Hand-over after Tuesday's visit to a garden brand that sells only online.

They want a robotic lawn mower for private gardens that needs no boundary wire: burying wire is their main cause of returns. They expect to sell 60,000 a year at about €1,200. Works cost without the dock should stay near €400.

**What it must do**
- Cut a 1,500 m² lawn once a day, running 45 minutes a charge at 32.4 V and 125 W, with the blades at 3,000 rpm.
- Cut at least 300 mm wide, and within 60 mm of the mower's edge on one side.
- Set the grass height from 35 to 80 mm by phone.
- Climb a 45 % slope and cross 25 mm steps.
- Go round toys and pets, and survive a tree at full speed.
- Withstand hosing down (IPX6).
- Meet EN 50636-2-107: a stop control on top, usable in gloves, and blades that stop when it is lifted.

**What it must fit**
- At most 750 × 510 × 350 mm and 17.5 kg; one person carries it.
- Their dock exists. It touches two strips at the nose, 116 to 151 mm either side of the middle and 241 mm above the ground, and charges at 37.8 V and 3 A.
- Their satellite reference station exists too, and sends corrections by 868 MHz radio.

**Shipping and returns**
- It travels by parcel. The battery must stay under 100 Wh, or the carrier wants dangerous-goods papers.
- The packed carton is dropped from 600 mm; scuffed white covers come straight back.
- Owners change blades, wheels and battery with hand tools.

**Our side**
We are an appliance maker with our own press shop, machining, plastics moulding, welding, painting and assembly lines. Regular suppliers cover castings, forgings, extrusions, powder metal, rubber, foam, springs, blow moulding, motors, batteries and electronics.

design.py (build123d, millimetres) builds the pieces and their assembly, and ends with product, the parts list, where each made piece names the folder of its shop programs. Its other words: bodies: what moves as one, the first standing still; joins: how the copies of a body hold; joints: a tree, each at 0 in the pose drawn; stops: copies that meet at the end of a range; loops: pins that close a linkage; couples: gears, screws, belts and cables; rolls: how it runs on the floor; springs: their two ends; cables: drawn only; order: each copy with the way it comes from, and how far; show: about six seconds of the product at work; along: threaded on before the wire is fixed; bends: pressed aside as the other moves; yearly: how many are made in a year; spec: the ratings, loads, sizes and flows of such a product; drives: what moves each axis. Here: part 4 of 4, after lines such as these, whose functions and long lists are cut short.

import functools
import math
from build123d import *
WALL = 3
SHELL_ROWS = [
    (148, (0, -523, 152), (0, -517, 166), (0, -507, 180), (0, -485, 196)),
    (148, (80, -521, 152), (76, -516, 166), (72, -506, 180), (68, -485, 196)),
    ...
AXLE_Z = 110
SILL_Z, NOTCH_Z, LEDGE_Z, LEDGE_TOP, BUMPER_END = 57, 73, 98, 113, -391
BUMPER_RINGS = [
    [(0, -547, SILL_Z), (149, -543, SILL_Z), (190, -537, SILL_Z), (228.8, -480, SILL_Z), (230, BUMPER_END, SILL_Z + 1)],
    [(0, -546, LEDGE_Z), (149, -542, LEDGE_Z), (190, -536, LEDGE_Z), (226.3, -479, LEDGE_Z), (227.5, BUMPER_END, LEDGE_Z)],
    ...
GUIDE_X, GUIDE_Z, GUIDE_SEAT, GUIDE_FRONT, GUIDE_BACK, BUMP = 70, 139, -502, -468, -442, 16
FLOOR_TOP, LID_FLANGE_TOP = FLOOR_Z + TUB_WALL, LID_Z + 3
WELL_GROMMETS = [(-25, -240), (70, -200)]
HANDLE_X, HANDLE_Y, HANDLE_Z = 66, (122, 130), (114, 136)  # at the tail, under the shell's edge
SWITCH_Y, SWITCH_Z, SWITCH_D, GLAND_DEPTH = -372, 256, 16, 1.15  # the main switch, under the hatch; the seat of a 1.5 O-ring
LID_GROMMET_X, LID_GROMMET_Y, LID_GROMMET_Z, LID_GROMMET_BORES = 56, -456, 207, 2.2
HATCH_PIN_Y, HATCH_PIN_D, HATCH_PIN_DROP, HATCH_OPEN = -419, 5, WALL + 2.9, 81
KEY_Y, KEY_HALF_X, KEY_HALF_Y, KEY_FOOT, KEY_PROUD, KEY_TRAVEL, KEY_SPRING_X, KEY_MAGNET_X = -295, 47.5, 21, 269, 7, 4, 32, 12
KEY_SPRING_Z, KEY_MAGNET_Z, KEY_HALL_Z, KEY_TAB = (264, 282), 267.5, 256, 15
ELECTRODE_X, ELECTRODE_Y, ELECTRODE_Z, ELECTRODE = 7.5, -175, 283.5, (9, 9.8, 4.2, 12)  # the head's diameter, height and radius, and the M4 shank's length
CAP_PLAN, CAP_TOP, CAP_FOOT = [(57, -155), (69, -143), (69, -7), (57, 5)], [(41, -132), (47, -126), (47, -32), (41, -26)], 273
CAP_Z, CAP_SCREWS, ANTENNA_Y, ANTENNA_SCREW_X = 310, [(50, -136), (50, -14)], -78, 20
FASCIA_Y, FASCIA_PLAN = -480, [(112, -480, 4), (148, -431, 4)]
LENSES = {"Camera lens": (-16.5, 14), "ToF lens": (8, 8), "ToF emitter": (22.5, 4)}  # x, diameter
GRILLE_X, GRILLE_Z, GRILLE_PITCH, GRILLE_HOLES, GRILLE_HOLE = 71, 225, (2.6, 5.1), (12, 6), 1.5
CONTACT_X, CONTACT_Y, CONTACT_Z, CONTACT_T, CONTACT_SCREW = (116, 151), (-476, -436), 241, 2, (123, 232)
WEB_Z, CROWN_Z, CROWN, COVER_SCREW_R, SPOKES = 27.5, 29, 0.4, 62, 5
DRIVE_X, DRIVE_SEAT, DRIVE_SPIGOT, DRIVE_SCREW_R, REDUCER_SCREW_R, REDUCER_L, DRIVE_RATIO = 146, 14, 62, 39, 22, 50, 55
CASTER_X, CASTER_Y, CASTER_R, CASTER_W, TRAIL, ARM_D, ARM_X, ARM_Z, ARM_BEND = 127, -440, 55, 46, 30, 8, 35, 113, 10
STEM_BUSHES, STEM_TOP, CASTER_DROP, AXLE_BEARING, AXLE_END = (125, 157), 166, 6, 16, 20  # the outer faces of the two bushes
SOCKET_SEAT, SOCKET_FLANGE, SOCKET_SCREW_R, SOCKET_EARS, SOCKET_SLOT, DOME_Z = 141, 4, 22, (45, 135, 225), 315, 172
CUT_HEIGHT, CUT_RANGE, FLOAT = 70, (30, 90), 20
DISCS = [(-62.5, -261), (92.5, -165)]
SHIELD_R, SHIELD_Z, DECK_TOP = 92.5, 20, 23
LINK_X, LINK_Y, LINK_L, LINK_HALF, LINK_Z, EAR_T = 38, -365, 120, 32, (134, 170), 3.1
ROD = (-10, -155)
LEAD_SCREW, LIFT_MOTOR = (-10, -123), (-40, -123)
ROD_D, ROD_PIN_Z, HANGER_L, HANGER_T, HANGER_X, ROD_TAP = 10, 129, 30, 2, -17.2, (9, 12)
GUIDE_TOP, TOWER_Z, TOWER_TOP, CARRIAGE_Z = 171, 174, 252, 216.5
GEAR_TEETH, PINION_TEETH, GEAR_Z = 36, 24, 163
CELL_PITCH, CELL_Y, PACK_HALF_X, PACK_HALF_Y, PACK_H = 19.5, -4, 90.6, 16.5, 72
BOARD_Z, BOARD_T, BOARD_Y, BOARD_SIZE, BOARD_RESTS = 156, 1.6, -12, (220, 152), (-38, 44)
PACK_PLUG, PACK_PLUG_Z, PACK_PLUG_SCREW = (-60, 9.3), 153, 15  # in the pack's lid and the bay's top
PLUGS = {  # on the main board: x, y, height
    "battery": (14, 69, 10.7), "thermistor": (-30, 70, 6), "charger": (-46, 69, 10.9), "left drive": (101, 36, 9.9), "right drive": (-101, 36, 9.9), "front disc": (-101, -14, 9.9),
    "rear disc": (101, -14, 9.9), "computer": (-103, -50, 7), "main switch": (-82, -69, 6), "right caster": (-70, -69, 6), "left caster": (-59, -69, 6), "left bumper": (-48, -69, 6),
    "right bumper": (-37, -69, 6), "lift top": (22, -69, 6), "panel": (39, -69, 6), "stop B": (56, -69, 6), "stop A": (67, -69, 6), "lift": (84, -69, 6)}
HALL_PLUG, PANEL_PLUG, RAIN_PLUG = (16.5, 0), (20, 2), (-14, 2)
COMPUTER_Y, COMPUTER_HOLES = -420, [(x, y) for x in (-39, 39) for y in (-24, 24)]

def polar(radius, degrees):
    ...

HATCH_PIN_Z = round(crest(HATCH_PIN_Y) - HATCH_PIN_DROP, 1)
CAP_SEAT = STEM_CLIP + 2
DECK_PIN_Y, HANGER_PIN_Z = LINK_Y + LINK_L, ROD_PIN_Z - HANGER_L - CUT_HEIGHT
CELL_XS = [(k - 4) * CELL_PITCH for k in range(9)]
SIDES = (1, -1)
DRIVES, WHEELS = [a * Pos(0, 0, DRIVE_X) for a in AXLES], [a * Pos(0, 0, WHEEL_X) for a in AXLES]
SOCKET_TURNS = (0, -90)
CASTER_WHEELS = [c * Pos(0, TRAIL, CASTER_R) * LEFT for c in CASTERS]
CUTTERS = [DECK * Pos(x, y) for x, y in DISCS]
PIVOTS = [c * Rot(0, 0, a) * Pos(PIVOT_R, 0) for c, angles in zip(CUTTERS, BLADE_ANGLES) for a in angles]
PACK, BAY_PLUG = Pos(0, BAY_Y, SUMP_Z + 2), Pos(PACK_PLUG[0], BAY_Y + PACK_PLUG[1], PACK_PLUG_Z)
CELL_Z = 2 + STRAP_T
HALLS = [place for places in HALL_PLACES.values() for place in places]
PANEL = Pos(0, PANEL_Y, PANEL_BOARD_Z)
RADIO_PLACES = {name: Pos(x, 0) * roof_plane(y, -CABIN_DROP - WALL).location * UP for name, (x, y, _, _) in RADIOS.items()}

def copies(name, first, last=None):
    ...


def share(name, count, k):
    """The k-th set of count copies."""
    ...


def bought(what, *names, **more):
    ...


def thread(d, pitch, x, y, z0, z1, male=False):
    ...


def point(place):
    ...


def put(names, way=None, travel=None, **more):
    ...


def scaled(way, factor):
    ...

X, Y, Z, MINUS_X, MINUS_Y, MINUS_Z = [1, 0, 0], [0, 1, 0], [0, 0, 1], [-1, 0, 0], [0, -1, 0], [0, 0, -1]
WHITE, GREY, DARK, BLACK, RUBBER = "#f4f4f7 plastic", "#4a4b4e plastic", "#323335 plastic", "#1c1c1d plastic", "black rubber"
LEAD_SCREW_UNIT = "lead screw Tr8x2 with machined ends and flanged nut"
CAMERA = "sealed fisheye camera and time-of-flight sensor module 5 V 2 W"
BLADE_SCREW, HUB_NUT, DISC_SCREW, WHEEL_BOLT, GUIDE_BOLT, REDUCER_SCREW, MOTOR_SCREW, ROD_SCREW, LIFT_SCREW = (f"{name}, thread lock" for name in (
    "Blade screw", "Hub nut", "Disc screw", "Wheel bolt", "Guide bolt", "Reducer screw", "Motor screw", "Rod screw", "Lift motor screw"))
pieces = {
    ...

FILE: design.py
    **bought(LEAD_SCREW_UNIT, "Lead screw", finish="stainless steel", material="stainless steel 304", grams=30), **bought(LEAD_SCREW_UNIT, "Lead nut", finish="brass", material="brass C360", grams=12),
    **bought("lithium-ion battery cell 18650 in a steel can, 3.6 V 3 Ah 20 A", "Cell", finish="#6f86d8 plastic", material="steel DC01", grams=47),
    **bought("protection board for a 9S lithium-ion battery 32.4 V 3 Ah, 20 A, with balancer, thermistor and fuse", "Protection board", finish="green", material="FR4", grams=45),
    **bought("computing module 5 V 8 W, eight cores, 10 TOPS, with heat block, RTK receiver, LoRa radio for the reference station, inertial sensor, Wi-Fi and Bluetooth", "Computing module", finish="green", material="FR4", grams=70),
    **bought(CAMERA, "Camera module", finish="black paint", grams=110), **bought(CAMERA, *LENSES, finish="#56688f plastic", material="glass"),
    **bought("multi-band satellite antenna 3.3 V on a ground plane", "Satellite antenna", finish="cream plastic", grams=130, threads=[thread(3, 0.5, side * ANTENNA_SCREW_X, 0, 0, 7) for side in SIDES]),
    **bought("waterproof speaker 34 mm 8 ohm 2 W", "Speaker", finish=BLACK, grams=14), **bought("OLED display module 2.2 inch 3.3 V, I2C", "Display", finish=BLACK, grams=12),
    **bought("conductive foam pad 10 x 10.6", "Touch pad", finish="grey rubber", material="foam", grams=0.2),
}

deck_fittings = [n for name, count in (("Disc stator", 2), ("Motor O-ring", 2), (MOTOR_SCREW, 8), ("Cup O-ring", 2), ("Motor sleeve", 8), ("Motor cup", 2), ("Cup screw", 6), ("Blade guard", 2), ("Guard screw", 6)) for n in copies(name, 1, count)]
bodies = {
    "chassis": ["Tub-1"],
    "bumper": ["Bumper-1", *copies("Guide insert", 1, 2), *copies(GUIDE_BOLT, 1, 2), *copies("Magnet", 1, 2), *copies("Bumper buffer", 1, 2), *copies("Buffer screw", 1, 2)],
    "stop key": ["Stop key-1", *copies("Magnet", 3, 4)],
    "hatch": ["Hatch-1"],
    "lift carriage": ["Lift carriage-1", "Lead nut-1", *copies("Nut screw", 1, 2), "Magnet-7", "Lift rod-1", f"{ROD_SCREW}-1", "Hanger pin-1", "Hanger clip-1"],
    "lead screw": ["Lead screw-1", "Screw gear-1", "Screw bearing inner-1"],
    "lift motor shaft": ["Lift motor shaft-1", "Motor pinion-1"],
    "slotted link": ["Slotted link-1"],
    "deck": ["Deck-1", *deck_fittings, *copies("Motor grommet", 3, 4), *copies("Link pin", 3, 4), *copies("Link clip", 3, 4), "Hanger pin-2", "Hanger clip-2"],
    "lower link": ["Lift link-1"],
    "upper link": ["Lift link-2"],
}
LIFT_RANGE, FLOATING = [height - CUT_HEIGHT for height in CUT_RANGE], "deck float.slide"
joints = [
    {"name": "bumper", "type": "slide", "on": "chassis", "moves": "bumper", "at": [0, GUIDE_BACK, GUIDE_Z], "axis": Y, "range": [0, BUMP]},  # struck on a corner, it also swings 2 degrees in its slots
    {"name": "stop key", "type": "slide", "on": "chassis", "moves": "stop key", "at": [0, KEY_Y, KEY_FOOT], "axis": MINUS_Z, "range": [0, KEY_TRAVEL]},
    {"name": "hatch", "type": "hinge", "on": "chassis", "moves": "hatch", "at": [0, HATCH_PIN_Y, HATCH_PIN_Z], "axis": X, "range": [0, HATCH_OPEN], "holds_by": "hand"},
    {"name": "deck lift", "type": "slide", "on": "chassis", "moves": "lift carriage", "at": [*ROD, GUIDE_TOP], "axis": Z, "range": LIFT_RANGE, "after": {FLOATING: 0}},
    {"name": "lead screw", "type": "hinge", "on": "chassis", "moves": "lead screw", "at": [*LEAD_SCREW, GEAR_Z], "axis": Z},
    {"name": "lift motor", "type": "hinge", "on": "chassis", "moves": "lift motor shaft", "at": [*LIFT_MOTOR, GEAR_Z], "axis": Z},
    {"name": "slotted link", "type": "hinge", "on": "lift carriage", "moves": "slotted link", "at": [HANGER_X + 1, ROD[1], ROD_PIN_Z], "axis": X},
    {"name": "deck float", "type": "turn-slide", "on": "slotted link", "moves": "deck", "at": [HANGER_X + 1, ROD[1], ROD_PIN_Z - HANGER_L], "axis": Z, "about": X,
     "range": {"slide": [0, FLOAT], "turn": [-1, 36]}, "after": {"deck lift": 0}, "holds_by": "load"},
    *({"name": name, "type": "hinge", "on": "chassis", "moves": name, "at": [LINK_X, LINK_Y, z], "axis": X} for name, z in zip(("lower link", "upper link"), LINK_Z)),
]
loops = [{"between": [name, "deck"], "at": [LINK_X, DECK_PIN_Y, z], "axis": X} for name, z in zip(("lower link", "upper link"), LINK_Z)]
stops = [{"joint": joint, "at": at, "between": pair} for joint, at, pair in (
    ("bumper", 0, [f"{GUIDE_BOLT}-1", "Tub-1"]), ("bumper", BUMP, ["Bumper-1", "Skirt-1"]), ("stop key", 0, ["Stop key-1", "Roof-1"]), ("stop key", KEY_TRAVEL, ["Stop key-1", "Lid-1"]),
    ("hatch", 0, ["Hatch-1", "Roof-1"]), ("hatch", HATCH_OPEN, ["Hatch-1", "Lid-1"]), ("deck lift", LIFT_RANGE[0], ["Lift carriage-1", "Seal retainer-1"]),
    ("deck lift", LIFT_RANGE[1], ["Lift carriage-1", "Lift tower-1"]), (FLOATING, 0, ["Hanger pin-2", "Slotted link-1"]), (FLOATING, FLOAT, ["Hanger pin-2", "Slotted link-1"]))]
couples = [{"follows": "lead screw", "drive": "deck lift", "ratio": -180, "between": ["Lead screw-1", "Lead nut-1"], "unit": True},
           {"follows": "lift motor", "drive": "lead screw", "ratio": -GEAR_TEETH / PINION_TEETH, "between": ["Motor pinion-1", "Screw gear-1"]}]
drives = [{"joint": "deck lift", "by": ["Lift motor-1", "Lift motor shaft-1"], "rated": 80, "peak": 160, "speed": 5}]
joins = [["Pressure vent-1", "Tub-1", "weld"], ["Display lens-1", "Lid-1", "glue"], ["Display-1", "Panel board-1", "solder"], ["Display-1", "Panel board-1", "glue"], ["Sensor window-1", "Fascia-1", "glue"], ["Speaker-1", "Fascia-1", "glue"],
         *([pad, "Panel board-1", "glue"] for pad in copies("Touch pad", 1, 3)), ["Magnet-7", "Lift carriage-1", "glue"],
         ["Screw bearing inner-1", "Lead screw-1", "press"], ["Motor pinion-1", "Lift motor shaft-1", "press"],
         ["Battery lid-1", "Battery case-1", "weld"], ["Battery socket-1", "Battery lid-1", "glue"], ["Protection board-1", "Battery case-1", "glue"], *([pad, "Battery lid-1", "glue"] for pad in copies("Battery pad", 1, 2)),
         *([f"Cell strap-{k}", f"Cell-{k + n}", "weld"] for k in range(1, 9) for n in (0, 1)), ["End tab-1", "Cell-1", "weld"], ["End tab-2", "Cell-9", "weld"], ["Battery vent-1", "Battery lid-1", "glue"],
         *([sleeve_, "Deck-1", "press"] for sleeve_ in copies("Motor sleeve", 1, 8)), *([plug, "Roof-1", "press"] for plug in copies("Roof plug", 1, 2)), ["Radio antenna-1", "Lid-1", "glue"], ["Wi-Fi antenna-1", "Lid-1", "glue"],
         *([f"Link pin-{k}", "Link bracket-1" if k < 3 else "Deck-1", "press"] for k in range(1, 5)),
         *([grommet_, "Lid-1", "press"] for grommet_ in copies("Lid grommet", 1, 2)),  # rubber, squeezed in its hole between two lips
         *([f"Link clip-{k}", f"Link pin-{k}", "snap"] for k in range(1, 5)), *([f"Hanger clip-{k}", f"Hanger pin-{k}", "snap"] for k in (1, 2))]
springs, first_steps, drive_steps, caster_steps, wheel_steps, disc_steps = [], [], [], [], [], []

for k, (hand, side) in enumerate(zip(("left", "right"), SIDES)):
    n, out, back = k + 1, scaled(X, side), scaled(X, -side)
    axle_in, axle_out, bushes, roll_in, roll_out, axle_clips = (share(name, 2, k) for name in ("Axle bearing inner", "Axle bearing outer", "Stem bush", "Caster bearing inner", "Caster bearing outer", "Axle clip"))
    bodies[f"{hand} wheel"] = [*(f"{name}-{n}" for name in ("Wheel", "Tyre", "Wheel cover", "Hub cap", "Wheel hub", "Wheel washer", WHEEL_BOLT, "Wheel shaft", "Reducer carrier")), *share("Cover screw", SPOKES, k), *axle_in]
    bodies[f"{hand} rotor"] = [f"Drive rotor-{n}"]
    bodies[f"{hand} caster arm"] = [f"Caster arm-{n}", f"Stem clip-{n}", f"Stem cap-{n}", *axle_clips, f"Magnet-{n + 4}", *roll_in]
    bodies[f"{hand} caster wheel"] = [f"Caster wheel-{n}", f"Caster tyre-{n}", *roll_out]
    stem = [side * CASTER_X, CASTER_Y, SOCKET_SEAT]
    joints += [{"name": f"{hand} wheel", "type": "hinge", "on": "chassis", "moves": f"{hand} wheel", "at": point(DRIVES[k] * Pos(0, 0, 16)), "axis": X},
               {"name": f"{hand} rotor", "type": "hinge", "on": "chassis", "moves": f"{hand} rotor", "at": point(DRIVES[k] * Pos(0, 0, -REDUCER_L - 26)), "axis": X},
               {"name": f"{hand} caster", "type": "turn-slide", "on": "chassis", "moves": f"{hand} caster arm", "at": stem, "axis": MINUS_Z, "range": {"slide": [0, CASTER_DROP]}, "lifted": True},
               {"name": f"{hand} caster wheel", "type": "hinge", "on": f"{hand} caster arm", "moves": f"{hand} caster wheel", "at": point(CASTER_WHEELS[k]), "axis": X}]
    stops += [{"joint": f"{hand} caster.slide", "at": at, "between": pair} for at, pair in ((0, [f"Stem cap-{n}", "Tub-1"]), (CASTER_DROP, [f"Stem clip-{n}", bushes[1]]))]
    couples += [{"follows": f"{hand} rotor", "drive": f"{hand} wheel", "ratio": DRIVE_RATIO, "between": [f"Drive rotor-{n}", f"Reducer carrier-{n}"], "unit": True}]
    drives += [{"joint": f"{hand} wheel", "by": [f"Drive stator-{n}", f"Drive rotor-{n}"], "rated": 5, "peak": 10, "speed": 366}]
    springs += [{"copy": f"Bumper spring-{n}", "from": ["chassis", [side * GUIDE_X, GUIDE_FRONT, GUIDE_Z]], "to": ["bumper", [side * GUIDE_X, GUIDE_SEAT, GUIDE_Z]]},
                {"copy": f"Caster spring-{n}", "from": ["chassis", [*stem[:2], DOME_Z]], "to": [f"{hand} caster arm", [*stem[:2], CAP_SEAT]]},
                {"copy": f"Key spring-{n}", "from": ["chassis", [side * KEY_SPRING_X, KEY_Y, KEY_SPRING_Z[0]]], "to": ["stop key", [side * KEY_SPRING_X, KEY_Y, KEY_SPRING_Z[1]]]}]
    joins += [[f"Guide insert-{n}", "Bumper-1", "press"]]  # knurled and pressed in hot
    joins += [[f"Arch trim-{n}", "Shell-1", "glue"], [f"Magnet-{n}", "Bumper-1", "press"], [f"Magnet-{n + 2}", "Stop key-1", "glue"],
              [f"Magnet-{n + 4}", f"Caster arm-{n}", "glue"], [f"Tyre-{n}", f"Wheel-{n}", "overmould"], [f"Caster tyre-{n}", f"Caster wheel-{n}", "overmould"],
              [f"Wheel hub-{n}", f"Wheel-{n}", "press"], [f"Hub cap-{n}", f"Wheel cover-{n}", "snap"], [f"Shaft seal-{n}", f"Drive housing-{n}", "press"],
              *([ring_, f"Wheel shaft-{n}", "press"] for ring_ in axle_in), *([bush, f"Caster socket-{n}", "press"] for bush in bushes),
              *([ring_, f"Caster wheel-{n}", "press"] for ring_ in roll_out), *([clip, f"Caster arm-{n}", "snap"] for clip in (f"Stem clip-{n}", *axle_clips))]
    first_steps += [
        {"group": f"{hand} axle", "steps": [put(f"Wheel shaft-{n}"), put([axle_in[0], axle_out[0]], back, 25), put([axle_in[1], axle_out[1]], out, 45)]},
        {"group": f"{hand} gearmotor", "steps": [put([f"{name}-{n}" for name in ("Reducer housing", "Reducer carrier", "Drive stator", "Drive rotor")])]},
        {"group": f"{hand} drive", "steps": [put(f"Drive housing-{n}"), put(f"@{hand} axle", back, 70), put(f"Shaft seal-{n}", out, 35), put(f"@{hand} gearmotor", back, 20),
                                             put(share("Sealing ring", 4, k), out, 70), put(share(REDUCER_SCREW, 4, k), out, 70), put(f"Housing O-ring-{n}", back, 130)]},
        {"group": f"{hand} roller", "steps": [put(f"Caster wheel-{n}"), put(f"Caster tyre-{n}", in_place="poured"), put([roll_in[0], roll_out[0]], MINUS_X, 20), put([roll_in[1], roll_out[1]], X, 20)]},
        {"group": f"{hand} caster", "steps": [put(f"Caster socket-{n}"), put(bushes[0], MINUS_Z, 12), put(bushes[1], Z, 26), put(f"Caster arm-{n}", MINUS_Z, 50),
                                              put(f"Stem clip-{n}", [*polar(1, SOCKET_TURNS[k] + SOCKET_SLOT), 0], 40), put(f"Magnet-{n + 4}", Z, 10), put(f"Stem cap-{n}", Z, 12), put(f"Caster spring-{n}", Z, 12),
                                              put(axle_clips[1], MINUS_Z, 20)]},
        {"group": f"{hand} wheel", "steps": [put(f"Wheel-{n}"), put(f"Tyre-{n}", in_place="poured"), put(f"Wheel hub-{n}", back, 40), put(f"Wheel cover-{n}", out, 25), put(share("Cover screw", SPOKES, k), back, 40)]}]
    drive_steps += [put(f"@{hand} drive", out, 150), put(share("Drive screw", 4, k), out, 50)]
    caster_steps += [put(f"@{hand} caster", MINUS_Z, 60), put(share("Socket screw", 3, k), MINUS_Z, 100), put(f"@{hand} roller", path=[[-48, 0, 0], [0, 0, -80]]),
                     put(axle_clips[0], path=[[0, 0, -12], [-15, 0, 0], [0, 0, -60]])]
    wheel_steps += [put(f"@{hand} wheel", out, 70), put(f"Wheel washer-{n}", out, 40), put(f"{WHEEL_BOLT}-{n}", out, 50), put(f"Hub cap-{n}", out, 20)]

for k, end in enumerate(("front", "rear")):
    n, blades, pivots, inserts = k + 1, share("Blade", 3, k), share(BLADE_SCREW, 3, k), share("Blade insert", 3, k)
    bodies[f"{end} disc"] = [f"Cutting disc-{n}", f"Disc rotor-{n}", f"Disc hub-{n}", f"{HUB_NUT}-{n}", *share(DISC_SCREW, 3, k), *pivots, *inserts]
    joints += [{"name": f"{end} disc", "type": "hinge", "on": "deck", "moves": f"{end} disc", "at": point(CUTTERS[k] * Pos(0, 0, 40)), "axis": Z}]
    for copy, place in zip(blades, PIVOTS[3 * k:]):
        bodies[copy.lower()] = [copy]
        joints += [{"name": copy.lower(), "type": "hinge", "on": f"{end} disc", "moves": copy.lower(), "at": point(place), "axis": Z}]  # struck, it also slides back along its slot
    drives += [{"joint": f"{end} disc", "by": [f"Disc stator-{n}", f"Disc rotor-{n}"], "rated": 0.16, "peak": 0.35, "speed": 18000}]
    joins += [[insert, f"Cutting disc-{n}", "press"] for insert in inserts]  # knurled and pressed in hot
    first_steps += [{"group": f"{end} disc", "steps": [put(f"Cutting disc-{n}"), put(inserts, MINUS_Z, 12), put(blades, MINUS_Z, 10), put(pivots, MINUS_Z, 15)]}]
    disc_steps += [put(f"@{end} disc", MINUS_Z, 40), put(share(DISC_SCREW, 3, k), MINUS_Z, 30), put(f"Blade guard-{n}", MINUS_Z, 30), put(share("Guard screw", 3, k), MINUS_Z, 35)]

order = [
    *first_steps,
    {"group": "deck", "steps": [
        put("Deck-1"), put(copies("Motor sleeve", 1, 8), MINUS_Z, 25), put(copies("Motor O-ring", 1, 2), Z, 100), *(put([f"Disc stator-{n}", f"Disc rotor-{n}"], Z, 110) for n in (1, 2)), put(copies(MOTOR_SCREW, 1, 8), MINUS_Z, 35), put(copies("Cup O-ring", 1, 2), Z, 100),
        put(copies("Motor cup", 1, 2), Z, 100), put(copies("Cup screw", 1, 6), MINUS_Z, 35), put(copies("Motor grommet", 3, 4), Z, 50), put(copies("Disc hub", 1, 2), MINUS_Z, 30),
        put(copies(HUB_NUT, 1, 2), MINUS_Z, 20), put(copies("Lift link", 1, 2), MINUS_Y, 40), put("Link bracket-1", MINUS_Y, 40), put(copies("Link pin", 1, 4), X, 90),
        put(copies("Link clip", 1, 4), MINUS_Y, 30), put("Slotted link-1", Z, 30), put("Hanger pin-2", X, 25), put("Hanger clip-2", MINUS_Y, 15)]},
    {"group": "lead screw", "steps": [
        put(["Lead screw-1", "Lead nut-1"]), put("Screw gear-1", MINUS_Z, 30), put(["Screw bearing inner-1", "Screw bearing outer-1"], MINUS_Z, 12), put("Lift carriage-1", Z, 55),
        put(copies("Nut screw", 1, 2), MINUS_Z, 15), put("Magnet-7", Z, 45), put("Lift rod-1", MINUS_Z, 10), put(f"{ROD_SCREW}-1", Z, 55)]},
    {"group": "tower", "steps": [
        put("Lift tower-1"), put(["Lift motor-1", "Lift motor shaft-1"], Z, 110), put(copies(LIFT_SCREW, 1, 2), MINUS_Z, 25), put("Motor pinion-1", MINUS_Z, 15),
        put("Hall board-5", Z, 15), put("Hall screw-5", Z, 15)]},
    {"group": "cells", "steps": [put("Lower cell holder-1"), put(copies("Cell", 1, 9), Z, 15), put("Upper cell holder-1", Z, 15),
                                 put([*copies("Cell strap", 1, 8)[::2], "End tab-2"], MINUS_Z, 10), put([*copies("Cell strap", 1, 8)[1::2], "End tab-1"], Z, 10)]},
    {"group": "battery lid", "steps": [put("Battery lid-1"), put("Battery socket-1", MINUS_Z, 16), put("Battery pad-1", MINUS_Z, 10), put("Battery pad-2", Z, 10), put("Battery vent-1", Z, 10)]},
    {"group": "battery", "steps": [put("Battery case-1"), put("Protection board-1", path=[[0, -3, 0], [0, 0, 80]]), put("@cells", Z, 80), put("@battery lid", Z, 15)]},
    {"group": "battery hatch", "steps": [put("Battery hatch-1"), put("Hatch gasket-1", Z, 10)]},
    {"group": "panel", "steps": [put("Panel board-1"), put("Display-1", Z, 10), put(copies("Touch pad", 1, 3), Z, 15)]},
    {"group": "fascia", "steps": [
        put("Fascia-1"), put("Left charging contact-1", path=[[-42, 0, 0], [0, 60, 0]]), put("Right charging contact-1", path=[[42, 0, 0], [0, 60, 0]]), put(copies("Contact screw", 1, 2), Y, 30),
        put("Sensor window-1", MINUS_Y, 10), put("Speaker-1", Y, 60), put(["Camera module-1", *(f"{name}-1" for name in LENSES)], Y, 65), put(copies("Camera screw", 1, 2), Y, 60)]},
    {"group": "key", "steps": [put("Stop key-1"), put(copies("Magnet", 3, 4), MINUS_Z, 10)]},
    {"group": "roof", "steps": [put("Roof-1"), put("Hatch-1", MINUS_Z, 110, turn={"at": [0, HATCH_PIN_Y, HATCH_PIN_Z], "axis": X, "angle": HATCH_OPEN})]},
    {"group": "lid", "steps": [
        put("Lid-1"), put("Switch O-ring-1", Z, 10), put("Main switch-1", Z, 25), put("Switch nut-1", MINUS_Z, 90), put(["Radio antenna-1", "Wi-Fi antenna-1"], MINUS_Z, 90),
        put("@panel", MINUS_Z, 120), put(copies("Panel screw", 1, 4), MINUS_Z, 120), put("Display lens-1", Z, 10),
        put(copies("Hall board", 6, 7), MINUS_Z, 90), put(copies("Hall screw", 6, 7), MINUS_Z, 90), put(copies("Electrode O-ring", 1, 2), Z, 10), put(copies("Rain electrode", 1, 2), Z, 20), put(copies("Electrode nut", 1, 2), MINUS_Z, 120),
        put("Satellite antenna-1", Z, 30), put(copies("Antenna screw", 1, 2), MINUS_Z, 110), put("Cap gasket-1", Z, 30), put("Antenna cap-1", Z, 30), put(copies("Cap screw", 1, 4), MINUS_Z, 110),
        put("@fascia", Z, 110), put(copies("Fascia screw", 1, 2), Z, 70), put(copies("Lid grommet", 1, 2), MINUS_Z, 40), put(copies("Key spring", 1, 2), Z, 30), put("@key", Z, 30), put("@roof", Z, 70),
        put(copies("Roof screw", 1, 4), Z, 35, aside={"Hatch-1": [0, -100, 40]}),  # the hatch stands open for these
        put(copies("Roof screw", 5, 6), Z, 35), put(copies("Roof plug", 1, 2), Z, 15)]},
    {"group": "bumper", "steps": [put("Bumper-1"), put(copies("Guide insert", 1, 2), Y, 30), put(copies("Magnet", 1, 2), Z, 20), put(copies("Bumper buffer", 1, 2), Y, 30), put(copies("Buffer screw", 1, 2), Y, 50)]},
    {"group": "shell", "steps": [put("Shell-1"), put("Arch trim-1", X, 15), put("Arch trim-2", MINUS_X, 15)]},
    put("Tub-1"), put("Pressure vent-1", MINUS_Z, 20), put("Rod seal-1", Z, 60), put("Seal retainer-1", Z, 60), put(copies("Retainer screw", 1, 2), Z, 65),
    put("Spreader O-ring-1", MINUS_Z, 90), put("Heat spreader-1", MINUS_Z, 90), put(copies("Spreader screw", 1, 4), MINUS_Z, 90), *drive_steps, *caster_steps,
    put("Skirt-1", MINUS_Z, 130), put("Skirt-2", MINUS_Z, 130), put(copies("Skirt screw", 1, 4), MINUS_Z, 110),
    put(copies("Bumper spring", 1, 2), MINUS_Y, 30), put("@bumper", MINUS_Y, 170), put(copies(GUIDE_BOLT, 1, 2), path=[[0, 72, 0], [0, 0, -100]]),
    put("@lead screw", Z, 110), put("@tower", Z, 110), put(copies("Tower screw", 1, 4), Z, 110), put("@deck", MINUS_Z, 170), put(copies("Bracket screw", 1, 4), MINUS_Z, 170),
    put("Hanger pin-1", path=[[-125, 0, 0], [0, 0, -130]]), put("Hanger clip-1", path=[[0, -12, 0], [-135, 0, 0], [0, 0, -130]]), put(copies("Motor grommet", 1, 2), Z, 50),
    put(copies("Hall board", 1, 4), Z, 80), put(copies("Hall screw", 1, 4), Z, 80), put("Battery plug-1", Z, 100), put(copies("Plug screw", 1, 2), Z, 100),
    put("Main board-1", Z, 110), put(copies("Board screw", 1, 6), Z, 110),
    put("Computing module-1", Z, 80), put(copies("Board screw", 7, 10), Z, 80),
    put("Main seal-1", Z, 100), put("@lid", Z, 100), put(copies("Lid screw", 1, 16), Z, 150),
    put("@shell", Z, 180, turn={"at": [0, SHELL_ROWS[0][1][1], SHELL_ROWS[0][0]], "axis": X, "angle": 20}), put(copies("Shell screw", 1, 8), MINUS_Z, 150),
    *wheel_steps, *disc_steps, put("@battery", MINUS_Z, 100), put("@battery hatch", MINUS_Z, 20), put(copies("Hatch screw", 1, 4), MINUS_Z, 30),
]


def cable(d, corners, finish=RUBBER, on=()):
    """A cable along straight runs, bent at 3.2 d round each corner. on: the bodies that carry its first corners, if not the chassis."""
    corners, through = [Vector(c) for c in corners], []
    ways = [(b - a).normalized() for a, b in zip(corners, corners[1:])]
    body = lambda k: on[k] if k < len(on) else "chassis"
    through.append((body(0), corners[0], ways[0]))
    for k, (corner, before, after) in enumerate(zip(corners[1:], ways, ways[1:]), 1):
        half = math.radians(before.get_angle(after)) / 2
        run, middle = 3.2 * d * math.tan(half), corner + (after - before).normalized() * 3.2 * d * (1 / math.cos(half) - 1)
        through += [(body(k), corner - before * run, before), (body(k), middle, (before + after).normalized()), (body(k), corner + after * run, after)]
    through.append((body(len(corners) - 1), corners[-1], ways[-1]))
    through = [p for k, p in enumerate(through) if k == 0 or (p[1] - through[k - 1][1]).length > 0.6]
    return {"d": d, "finish": finish, "through": [[name, [round(v, 2) for v in at], [round(v, 3) for v in way]] for name, at, way in through]}


def lead(cores, corners):
    """Single wires side by side, from one plug to the other; the first two are supply and return."""
    wires, corners = [], [Vector(c) for c in corners]
    for k, finish in zip(range(cores), (RED, RUBBER, *[GREY_LEAD] * cores)):
        aside = Vector(0.8, 0.8, 0.8) * (k - (cores - 1) / 2)
        ends = [end + aside - (end - next_).normalized() * aside.dot((end - next_).normalized()) for end, next_ in (corners[:2], corners[:-3:-1])]
        wires.append(cable(1.1, [ends[0], *(c + aside for c in corners[1:-1]), ends[1]], finish))
    return wires


def down_to(plug, z, dx=0):
    """The last two corners of a cable that drops from a height into a plug of the main board."""
    x, y, height = PLUGS[plug]
    return [(x + dx, BOARD_Y + y, z), (x + dx, BOARD_Y + y, BOARD_Z + BOARD_T + height)]


def looped_to(plug, lane, z):
    """A service loop over the main board: with it the lid lifts 150 while the lead is plugged in."""
    return [(lane, 10, z), (lane, 10, z - 26), *down_to(plug, z - 26)]


def across_the_nose(side, y, z):
    """From a grommet of the lid to the computer's socket on the other side, which leaves the same slack."""
    return [(side * 50, y, z), (-side * 85, y, z - 3), (-side * 85, COMPUTER_Y - 12, SIDE_PLUG_Z), (-side * 44, COMPUTER_Y - 9, SIDE_PLUG_Z)]


def from_hall(k, run):
    """The first two corners of the lead of the k-th Hall board."""
    return [point(HALLS[k] * Pos(HALL_PLUG[0] + 2.4 + x, HALL_PLUG[1], BOARD_T + 2.2)) for x in (0, run)]


def beside_the_well(lane, back=-200):
    """Along the tub's right wall, from the nose toward the main board."""
    return [(lane, -320, FLOOR_TOP + 4.5), (lane, back, FLOOR_TOP + 4.5)]


def through_the_lid(side, way, top, bottom):
    return [(side * (LID_GROMMET_X + way * LID_GROMMET_BORES), LID_GROMMET_Y, z) for z in (top, bottom)]


def from_disc_motor(k, loop):
    """Up out of the motor's cup, round a slack loop, and up through the top of the well."""
    (x, y), (gx, gy) = DISCS[k], WELL_GROMMETS[k]
    return [(x, y, CUT_HEIGHT + DECK_TOP + 47), (x, y, 172), *loop, (gx, gy, 200), (gx, gy, 249)]


RED, GREY_LEAD, SIDE_PLUG_Z = "#b3261e rubber", "grey rubber", BOARD_Z + 3.4
# Rails. 32.4 V (37.8 V full): nine cells with their balancer taps, through the protection board, the bay's blade plug, an XT30 plug and a 20 A fuse; 4.0 A in mowing, 6.8 A with every motor at its rating,
# 14.3 A with all at their peak. The dock charges it at 3 A through the contacts, a fuse, a switch that the controller opens on a cold, hot or full pack, and a diode.
# 5 V, 3 A: step-down converter, which runs while the main switch under the hatch is on and the pack is over 25 V. Computing module, camera, speaker and the motors' Hall encoders hang on it behind a
# load switch. 3.3 V, 0.3 A: linear regulator, for the controller, the Hall boards and the panel. 12 V, 30 mA: step-down converter for the gate drivers, off in sleep.
# Drive motors (1.4 A, 3 A peak) and disc motors (1.7 A, 3.7 A peak): one three-phase bridge of 12 A transistors each; phases and encoder share a cable and a 5 A plug. The bridges brake them, and a
# comparator holds each to its peak, in driving and in braking. Lift motor (0.1 A, limited to 0.15 A) and its encoder: a 3.6 A bridge, one cable.
# The Hall boards are linear, 30 mV a mT, on three wires each; the controller learns their levels at the end of the line: bumper 25 to 10 mT in the first 4, casters 24 to 8 mT, lift 13 mT at the top.
# Stop key: two Hall boards (17 to 48 mT) on two leads, each with a fixed window of 5 to 22 mT and a latch, which the watchdog and the tilt sensor trip too. Without the controller, either latch brakes the
# four brushless motors and cuts the lift, and the second opens the motors' supply; they stay so until a key of the panel starts the mower anew. There is no fan.
# A spring holds each drive's brake shut, with 0.15 N m at the motor. 6 W from the motors' supply free it, and 1.5 W at half the voltage keep it free; its two wires share the drive's cable.
# The key's magnets are N42, north pole down. It trips in the first quarter of its travel, so also when it is pressed at an edge and rocks.
# Display, touch keys and rain electrodes: the panel's six wires. Camera, speaker and the satellite, radio and Wi-Fi antennas: plugs of the computing module.
cables = [
    cable(2.6, [point(PACK * Pos(x, PACK_PLUG[1] + 1, z)) for x, z in ((CELL_XS[0] + 2, CELL_Z + 66.6), (-66.5, CELL_Z + 66.6), (-66.5, 58))], RED),
    cable(2.6, [point(PACK * Pos(x, PACK_PLUG[1] + 1, z)) for x, z in ((CELL_XS[-1] + 3, CELL_Z), (85.5, 30), (73, 30))]),
    *(cable(0.8, [point(PACK * Pos(x + CELL_PITCH / 2, y, z)) for y, z in (((CELL_Y + 4.6, CELL_Z + 64.6), (PACK_PLUG[1], CELL_Z + 63), (PACK_PLUG[1], 58)) if k % 2 else ((CELL_Y + 4.6, CELL_Z + 0.4), (PACK_PLUG[1] + 1.5, 3), (PACK_PLUG[1] + 1.5, 6)))], GREY_LEAD)
      for k, x in enumerate(CELL_XS[:-1])),
    cable(5, [point(PACK * Pos(*PACK_PLUG, z)) for z in (58, PACK_H - 1.5)]),
    cable(5, [point(BAY_PLUG * Pos(0, 0, 2)), point(BAY_PLUG * Pos(0, 0, 39)), *down_to("battery", PACK_PLUG_Z + 39)]),
    *lead(2, [point(BAY_PLUG * Pos(7, 0, 2)), point(BAY_PLUG * Pos(7, 0, 24)), *down_to("thermistor", PACK_PLUG_Z + 24)]),
    *(cable(5, [(side * 44, -24.4, AXLE_Z), (side * 44, -46, AXLE_Z), (side * 122, -46, AXLE_Z), (side * 122, -46, 190), *down_to(f"{hand} drive", 190)]) for hand, side in zip(("left", "right"), SIDES)),
    cable(5, [*from_disc_motor(0, [(DISCS[0][0], -298, 176), (-97, -298, 184), (-97, -240, 194)]), (-81, -130, 249), *down_to("front disc", 235)], on=("deck", "deck", "deck")),
    cable(5, [*from_disc_motor(1, [(DISCS[1][0], -131, 176), (127, -131, 184), (127, -200, 194)]), *down_to("rear disc", 235)], on=("deck", "deck", "deck")),
    cable(3, [(*LIFT_MOTOR, TOWER_Z + 66), (*LIFT_MOTOR, 254), (-38, -92, 254), *down_to("lift", 215)]),
    *lead(3, [*from_hall(0, 14), (62, -391, 181), (-60, -391, 181), *beside_the_well(-116), (-84, -101, 179), *down_to("left bumper", 179)]),
    *lead(3, [*from_hall(1, 26), (-75, -400, 158), *beside_the_well(-112), (-78, -103, 184), *down_to("right bumper", 184)]),
    *lead(3, [*from_hall(2, 24), (-66, -396, 186), *beside_the_well(-120), (-89, -98, 176), *down_to("left caster", 176)]),
    *lead(3, [*from_hall(3, 24), *beside_the_well(-124), (-96, -98, 175), *down_to("right caster", 175)]),
    *lead(3, [*from_hall(4, 14), *down_to("lift top", 245)]),
    *lead(3, [*from_hall(5, 26), (57, -150, 238), *looped_to("stop A", 62, 232)]),
    *lead(3, [*from_hall(6, 14), (-45, -268, 238), (51, -262, 236), (51, -150, 236), *looped_to("stop B", 52, 232)]),
    *lead(6, [point(PANEL * Pos(*PANEL_PLUG, -6)), point(PANEL * Pos(*PANEL_PLUG, -22)), *looped_to("panel", 39, 240)]),
    *lead(2, [(0, SWITCH_Y, SWITCH_Z - 18), (0, SWITCH_Y, 231), (-60, -330, 232), *looped_to("main switch", -78, 232)]),
    *(cable(1.2, [(side * ELECTRODE_X, ELECTRODE_Y, ELECTRODE_Z - ELECTRODE[3]), (side * ELECTRODE_X, ELECTRODE_Y, 260), *(point(PANEL * Pos(RAIN_PLUG[0] + side, RAIN_PLUG[1], z)) for z in (-14, -6))]) for side in SIDES),
    cable(4, [(-44, COMPUTER_Y + 9, SIDE_PLUG_Z), (-95, COMPUTER_Y + 9, SIDE_PLUG_Z), *beside_the_well(-129, -140), (-122, -82, 183), *down_to("computer", 183)]),
    cable(3, [(CONTACT_X[0] + 4, CONTACT_Y[1] + 1.5, 228), (98, CONTACT_Y[1] + 1.5, 228), (77, LID_GROMMET_Y, 228), *through_the_lid(1, 1, 228, 190), (60, -392, 196), (-72, -392, 196),
              *beside_the_well(-135, 0), (-122, 46, 183), *down_to("charger", 183, 2)], RED),
    cable(3, [(-CONTACT_X[0] - 4, CONTACT_Y[1] + 1.5, 228), (-98, CONTACT_Y[1] + 1.5, 228), (-77, LID_GROMMET_Y, 228), *through_the_lid(-1, 1, 228, 188), (-100, -400, 178),
              *beside_the_well(-140, 4), (-126, 54, 182), *down_to("charger", 182, -2)]),
    cable(3, [(-40, LID_GROMMET_Y, 232), *through_the_lid(-1, -1, 232, 181), *across_the_nose(-1, -400, 176)]),
    cable(3, [(GRILLE_X + 2, FASCIA_Y + WALL + 7, GRILLE_Z + 5), (GRILLE_X + 3, LID_GROMMET_Y, GRILLE_Z + 13), *through_the_lid(1, -1, 238, 181), *across_the_nose(1, -406, 171)]),
    cable(1.4, [point(RADIO_PLACES["radio"] * Pos(0, 0, z)) for z in (0.8, 14)] + [(-100, -402, 218), (-100, -402, 202), (20, COMPUTER_Y - 20, 190), (20, COMPUTER_Y - 20, BOARD_Z + BOARD_T)]),
    cable(1.4, [point(RADIO_PLACES["wifi"] * Pos(0, 0, z)) for z in (0.8, 14)] + [(-90, -408, 228), (90, -408, 216), (90, -408, 202), (-20, COMPUTER_Y - 20, 186), (-20, COMPUTER_Y - 20, BOARD_Z + BOARD_T)]),
    cable(2.8, [(0, ANTENNA_Y, CAP_FOOT), (0, ANTENNA_Y, 254), (104, -100, 254), (106, -330, 238), (104, COMPUTER_Y + 13, 222), (80, COMPUTER_Y + 9, SIDE_PLUG_Z), (44, COMPUTER_Y + 9, SIDE_PLUG_Z)]),
]

product = {
    "name": "Twin-disc RTK robotic lawn mower",
    "yearly": 60000,
    "pieces": pieces, "bodies": bodies, "joins": joins, "joints": joints, "loops": loops, "stops": stops, "couples": couples, "drives": drives, "springs": springs, "cables": cables, "order": order,
    "bends": [[buffer_, "Tub-1"] for buffer_ in copies("Bumper buffer", 1, 2)],
    "rolls": {"along": MINUS_Y, "wheels": [[f"{hand} {wheel}", f"{tyre}-{n}"] for wheel, tyre in (("wheel", "Tyre"), ("caster wheel", "Caster tyre")) for n, hand in ((1, "left"), (2, "right"))]},
    "show": [{"move": {"deck lift": LIFT_RANGE[0], FLOATING: 0}, "seconds": 1.2},
             {"move": {"deck lift": LIFT_RANGE[0], FLOATING: 0, "roll": 500, "front disc": 2160, "rear disc": -2160}, "seconds": 2.2, "steady": True},
             {"move": {"deck lift": LIFT_RANGE[0], FLOATING: FLOAT, "bumper": BUMP, "front disc": 2640, "rear disc": -2640}, "seconds": 0.5},
             {"move": {"deck lift": LIFT_RANGE[0], FLOATING: 0, "bumper": 0, "roll": 300, "left caster.turn": 180, "right caster.turn": 180, "front disc": 3600, "rear disc": -3600}, "seconds": 1.2},
             {"move": {"deck lift": LIFT_RANGE[1], FLOATING: 0, "stop key": KEY_TRAVEL}, "seconds": 1.2}],
    "spec": {"size": [680, 460, 310], "grams": 15800, "volts": 32.4, "watts": 125, "run_hours": 0.75, "rpm": 3000, "use": "outdoor, wet",
             "ip": 56,  # IPX6; dust is not rated
             "loads": [{"on": "Bumper-1", "newtons": 560, "way": Y, "at": [0, BUMPER_RINGS[1][0][1], LEDGE_Z]},  # a knock at full speed, on the buffers
                       {"on": "Caster tyre-1", "newtons": 235, "way": Z, "at": [CASTER_X, CASTER_Y + TRAIL, 0]},  # the nose drops off a step
                       {"on": "Caster tyre-1", "newtons": 480, "way": Y, "at": [CASTER_X, CASTER_Y + TRAIL - CASTER_R, CASTER_R]},  # a kerb passes under the bumper
                       {"on": "Tub-1", "newtons": 310, "way": Z, "at": [0, sum(HANDLE_Y) / 2, HANDLE_Z[0]]}]},  # it is snatched up by its handle
}
